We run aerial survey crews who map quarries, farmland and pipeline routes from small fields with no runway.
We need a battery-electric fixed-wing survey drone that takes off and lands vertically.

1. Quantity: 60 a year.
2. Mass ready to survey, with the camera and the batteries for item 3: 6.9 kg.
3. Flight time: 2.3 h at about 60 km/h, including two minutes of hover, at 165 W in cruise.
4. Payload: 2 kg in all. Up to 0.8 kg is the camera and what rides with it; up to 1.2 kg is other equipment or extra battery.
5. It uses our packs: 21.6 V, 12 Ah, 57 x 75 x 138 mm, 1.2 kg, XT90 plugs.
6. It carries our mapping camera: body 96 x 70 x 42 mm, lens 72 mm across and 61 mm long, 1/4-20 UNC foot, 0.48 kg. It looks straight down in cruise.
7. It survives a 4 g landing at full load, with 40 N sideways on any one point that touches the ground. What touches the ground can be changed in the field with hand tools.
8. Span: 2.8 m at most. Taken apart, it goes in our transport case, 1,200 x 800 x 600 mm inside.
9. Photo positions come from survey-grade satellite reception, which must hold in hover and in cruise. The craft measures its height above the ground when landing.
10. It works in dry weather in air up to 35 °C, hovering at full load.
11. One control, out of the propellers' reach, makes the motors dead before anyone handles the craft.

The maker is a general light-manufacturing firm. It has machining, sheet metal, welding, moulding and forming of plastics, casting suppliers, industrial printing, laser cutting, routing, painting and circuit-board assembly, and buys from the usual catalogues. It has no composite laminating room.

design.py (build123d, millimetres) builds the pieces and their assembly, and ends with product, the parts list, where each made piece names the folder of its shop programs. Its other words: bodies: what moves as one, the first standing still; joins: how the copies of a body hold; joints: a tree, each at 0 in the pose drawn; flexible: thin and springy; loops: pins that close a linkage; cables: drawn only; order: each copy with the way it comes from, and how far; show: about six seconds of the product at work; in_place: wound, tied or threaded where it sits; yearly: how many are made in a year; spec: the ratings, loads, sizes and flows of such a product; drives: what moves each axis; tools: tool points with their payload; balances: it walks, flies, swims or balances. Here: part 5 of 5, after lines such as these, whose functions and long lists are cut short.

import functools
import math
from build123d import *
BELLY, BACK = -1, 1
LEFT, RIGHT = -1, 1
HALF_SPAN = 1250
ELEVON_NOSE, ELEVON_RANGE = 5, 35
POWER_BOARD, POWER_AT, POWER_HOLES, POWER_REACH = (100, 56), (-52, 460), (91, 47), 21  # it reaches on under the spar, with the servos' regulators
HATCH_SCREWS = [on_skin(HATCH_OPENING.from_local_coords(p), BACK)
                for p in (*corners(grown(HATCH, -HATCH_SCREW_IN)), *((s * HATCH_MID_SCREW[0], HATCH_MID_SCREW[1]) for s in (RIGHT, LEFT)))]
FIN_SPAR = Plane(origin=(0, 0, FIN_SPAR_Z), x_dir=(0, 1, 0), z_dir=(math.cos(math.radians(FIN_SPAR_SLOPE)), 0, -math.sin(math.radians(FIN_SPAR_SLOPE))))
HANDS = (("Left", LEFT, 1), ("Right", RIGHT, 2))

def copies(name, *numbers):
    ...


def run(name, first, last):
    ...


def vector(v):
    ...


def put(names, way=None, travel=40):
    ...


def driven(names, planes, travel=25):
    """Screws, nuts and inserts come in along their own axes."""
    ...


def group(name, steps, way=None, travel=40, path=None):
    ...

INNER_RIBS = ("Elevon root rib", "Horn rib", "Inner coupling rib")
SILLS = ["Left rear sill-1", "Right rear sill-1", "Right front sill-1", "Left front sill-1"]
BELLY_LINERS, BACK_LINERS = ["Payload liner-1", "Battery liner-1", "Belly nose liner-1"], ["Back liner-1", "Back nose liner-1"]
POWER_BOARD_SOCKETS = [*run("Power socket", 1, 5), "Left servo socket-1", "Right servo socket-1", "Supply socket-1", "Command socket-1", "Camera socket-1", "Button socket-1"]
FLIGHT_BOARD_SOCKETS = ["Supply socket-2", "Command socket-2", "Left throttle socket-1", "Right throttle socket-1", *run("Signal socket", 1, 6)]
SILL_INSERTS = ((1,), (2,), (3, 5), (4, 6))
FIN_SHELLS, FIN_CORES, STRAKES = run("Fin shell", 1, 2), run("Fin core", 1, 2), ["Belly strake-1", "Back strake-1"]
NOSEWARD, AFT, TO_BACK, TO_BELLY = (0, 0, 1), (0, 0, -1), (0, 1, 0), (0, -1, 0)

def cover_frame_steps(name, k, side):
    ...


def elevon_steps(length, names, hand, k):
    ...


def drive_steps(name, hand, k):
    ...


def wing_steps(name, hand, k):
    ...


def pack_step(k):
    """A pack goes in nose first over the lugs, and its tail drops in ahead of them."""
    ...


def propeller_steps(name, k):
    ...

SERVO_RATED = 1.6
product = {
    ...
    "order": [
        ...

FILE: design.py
        *group("cowl ring", [put(["Cowl ring-1"]), put(run("Cowl insert", 1, 4), TO_BACK)], TO_BELLY),
        *group("aerial", [put(["Aerial seat-1"]), put(["Aerial-1"], TO_BELLY), put(["Aerial nut-1"], TO_BACK)], TO_BELLY),
        *group("button", [put(["Button seat-1"]), put(["Arming button-1"], TO_BACK), put(["Button nut-1"], TO_BELLY)], path=[(0, 0, 5), (0, 60, 0)]),
        put(["Left tail core-1", "Right tail core-1"], AFT, 140), put(BELLY_LINERS, TO_BELLY, 120), put(BACK_LINERS, TO_BACK, 100),
        put(["Nose core-1"], NOSEWARD), put(["Nose bush-1"], NOSEWARD), put(["Left inner tape-1", "Right inner tape-1"], NOSEWARD),
        *group("belly", [
            put(["Belly shell-1"]), *cover_frame_steps("Left", 1, BELLY), *cover_frame_steps("Right", 2, BELLY),
            *group("lidar seat", [put(["Lidar seat-1"]), put(run("Lidar insert", 1, 2), TO_BELLY)], TO_BACK)], TO_BELLY, 140),
        *group("back", [
            put(["Back shell-1"]), *cover_frame_steps("Left", 1, BACK), *cover_frame_steps("Right", 2, BACK),
            *(step for sill, numbers in zip(SILLS, SILL_INSERTS)
              for step in group(sill[:-2].lower(), [put([sill]), *driven(copies("Hatch insert", *numbers), [HATCH_SCREWS[n - 1] for n in numbers], 12)], TO_BELLY))], TO_BACK, 120),
        put(["Pitot probe-1", "Left nacelle-1", "Right nacelle-1"], NOSEWARD, 100), put(["Belly strake-1"], TO_BELLY, 70), put(["Back strake-1"], TO_BACK, 70),
        *elevon_steps("Inner", INNER_RIBS, LEFT, 1), *elevon_steps("Inner", INNER_RIBS, RIGHT, 2), *drive_steps("Left", LEFT, 1), *drive_steps("Right", RIGHT, 2),
        put([*run("Standoff", 1, 12), *run("Damper", 1, 4)], TO_BACK, 130),
        *group("power board", [put(["Power board-1"]), put(POWER_BOARD_SOCKETS, TO_BACK)], path=[(0, 1.5, 0), (0, 0, -POWER_REACH - 1), (0, 130, 0)]),
        *group("flight board", [put(["Flight board-1"]), put(FLIGHT_BOARD_SOCKETS, TO_BACK)], TO_BACK, 130),
        put(["RTK receiver-1", "Radio-1"], TO_BACK, 130), put(run("Standoff", 13, 16), TO_BACK, 130), put(["RTK receiver-2"], TO_BACK, 130), put(run("Board screw", 1, 16), TO_BACK, 130),
        put([*run("Power plug", 3, 4), "Left servo plug-1", "Right servo plug-1", *run("Supply plug", 1, 2), *run("Command plug", 1, 2), "Left throttle plug-1", "Right throttle plug-1", *run("Signal plug", 1, 6), "Camera plug-1", "Button plug-1", "Socket cap-1"], TO_BACK, 130),
        put(["Airspeed sensor-1"], TO_BACK, 130), put(run("Sensor screw", 1, 2), TO_BACK, 130), put(["Lidar-1"], TO_BELLY), put(run("Lidar screw", 1, 2), TO_BELLY),
        *group("cowl", [put(["Camera cowl-1"]), put(["Lens seal-1"], TO_BACK, 70)], TO_BELLY), put(run("Cowl screw", 1, 4), TO_BELLY, 60),
        *group("camera", [put(["Camera-1"]), put(["Camera bracket-1"], AFT), put(["Camera screw-1"], AFT)], TO_BACK, 190), put(run("Bracket screw", 1, 2), TO_BACK, 130),
        *wing_steps("Left", LEFT, 1), *wing_steps("Right", RIGHT, 2),
        *group("fin", [
            put(["Fin root-1"]), put(run("Fin spigot", 1, 2), NOSEWARD, 60),
            *(put([f"{piece}-{k}"], (0, way * FIN_SPAR.z_dir.X, FIN_SPAR.z_dir.Z), 120) for k, way in ((1, 1), (2, -1)) for piece in ("Fin spar", "Fin foot")),
            put(["Fin tie-1"], AFT), *(put([core], (hand, 0, 0)) for core, hand in zip(FIN_CORES, (LEFT, RIGHT))), put(run("Fin tape", 1, 2), NOSEWARD),
            *(put([shell], (hand, 0, 0)) for shell, hand in zip(FIN_SHELLS, (LEFT, RIGHT)))], AFT, 70),
        put(run("Fin screw", 1, 2), (RIGHT, 0, 0)), *propeller_steps("Left", 1), *propeller_steps("Right", 2),
        pack_step(1), pack_step(2), put(run("Power plug", 1, 2), TO_BACK, 130),
        put(["Hatch seal-1"], TO_BACK), *group("hatch", [put(["Hatch-1"]), put(run("Hatch stringer", 1, 2), TO_BELLY)], TO_BACK), *driven(run("Hatch screw", 1, 6), HATCH_SCREWS),
    ],
    "show": [{"move": {"left propeller": turns * 360, "right propeller": turns * 360, "left servo": left, "right servo": right}, "seconds": 1.1, "steady": True}
             for turns, left, right in ((1, 0, 0), (4, 38, 38), (8, -38, -38), (12, 35, -35), (16, -35, 35), (20, 0, 0))],
    "spec": {"size": [2 * HALF_SPAN, None, None], "grams": 6900, "volts": 21.6, "watts": 165, "run_hours": 2.3,
             "work": [{"drive": f"{name.lower()} servo", "by": "motor", "out": f"{name.lower()} elevon", "travel": 2 * ELEVON_RANGE, "newtons": 1600, "rated": 1000 * SERVO_RATED} for name, _, _ in HANDS],
             # full thrust; a landing at 4 g on packs, payload and each of the four feet; drift across a foot, on a rod together with the landing; and the craft laid on its cowl
             "loads": [{"on": copy, "newtons": newtons, "way": list(way)} for copy, newtons, way in (
                 ("Motor mount-2", 67, NOSEWARD), ("Battery pack-1", 47, AFT), ("Camera-1", 78, AFT),
                 ("Fin foot-1", 90, NOSEWARD), ("Rod cap-2", 90, NOSEWARD), ("Fin foot-1", 40, (RIGHT, 0, 0)), ("Rod cap-2", 98, vector(Vector(0, 40, 90).normalized())),
                 ("Camera cowl-1", 92, TO_BACK))]},
}
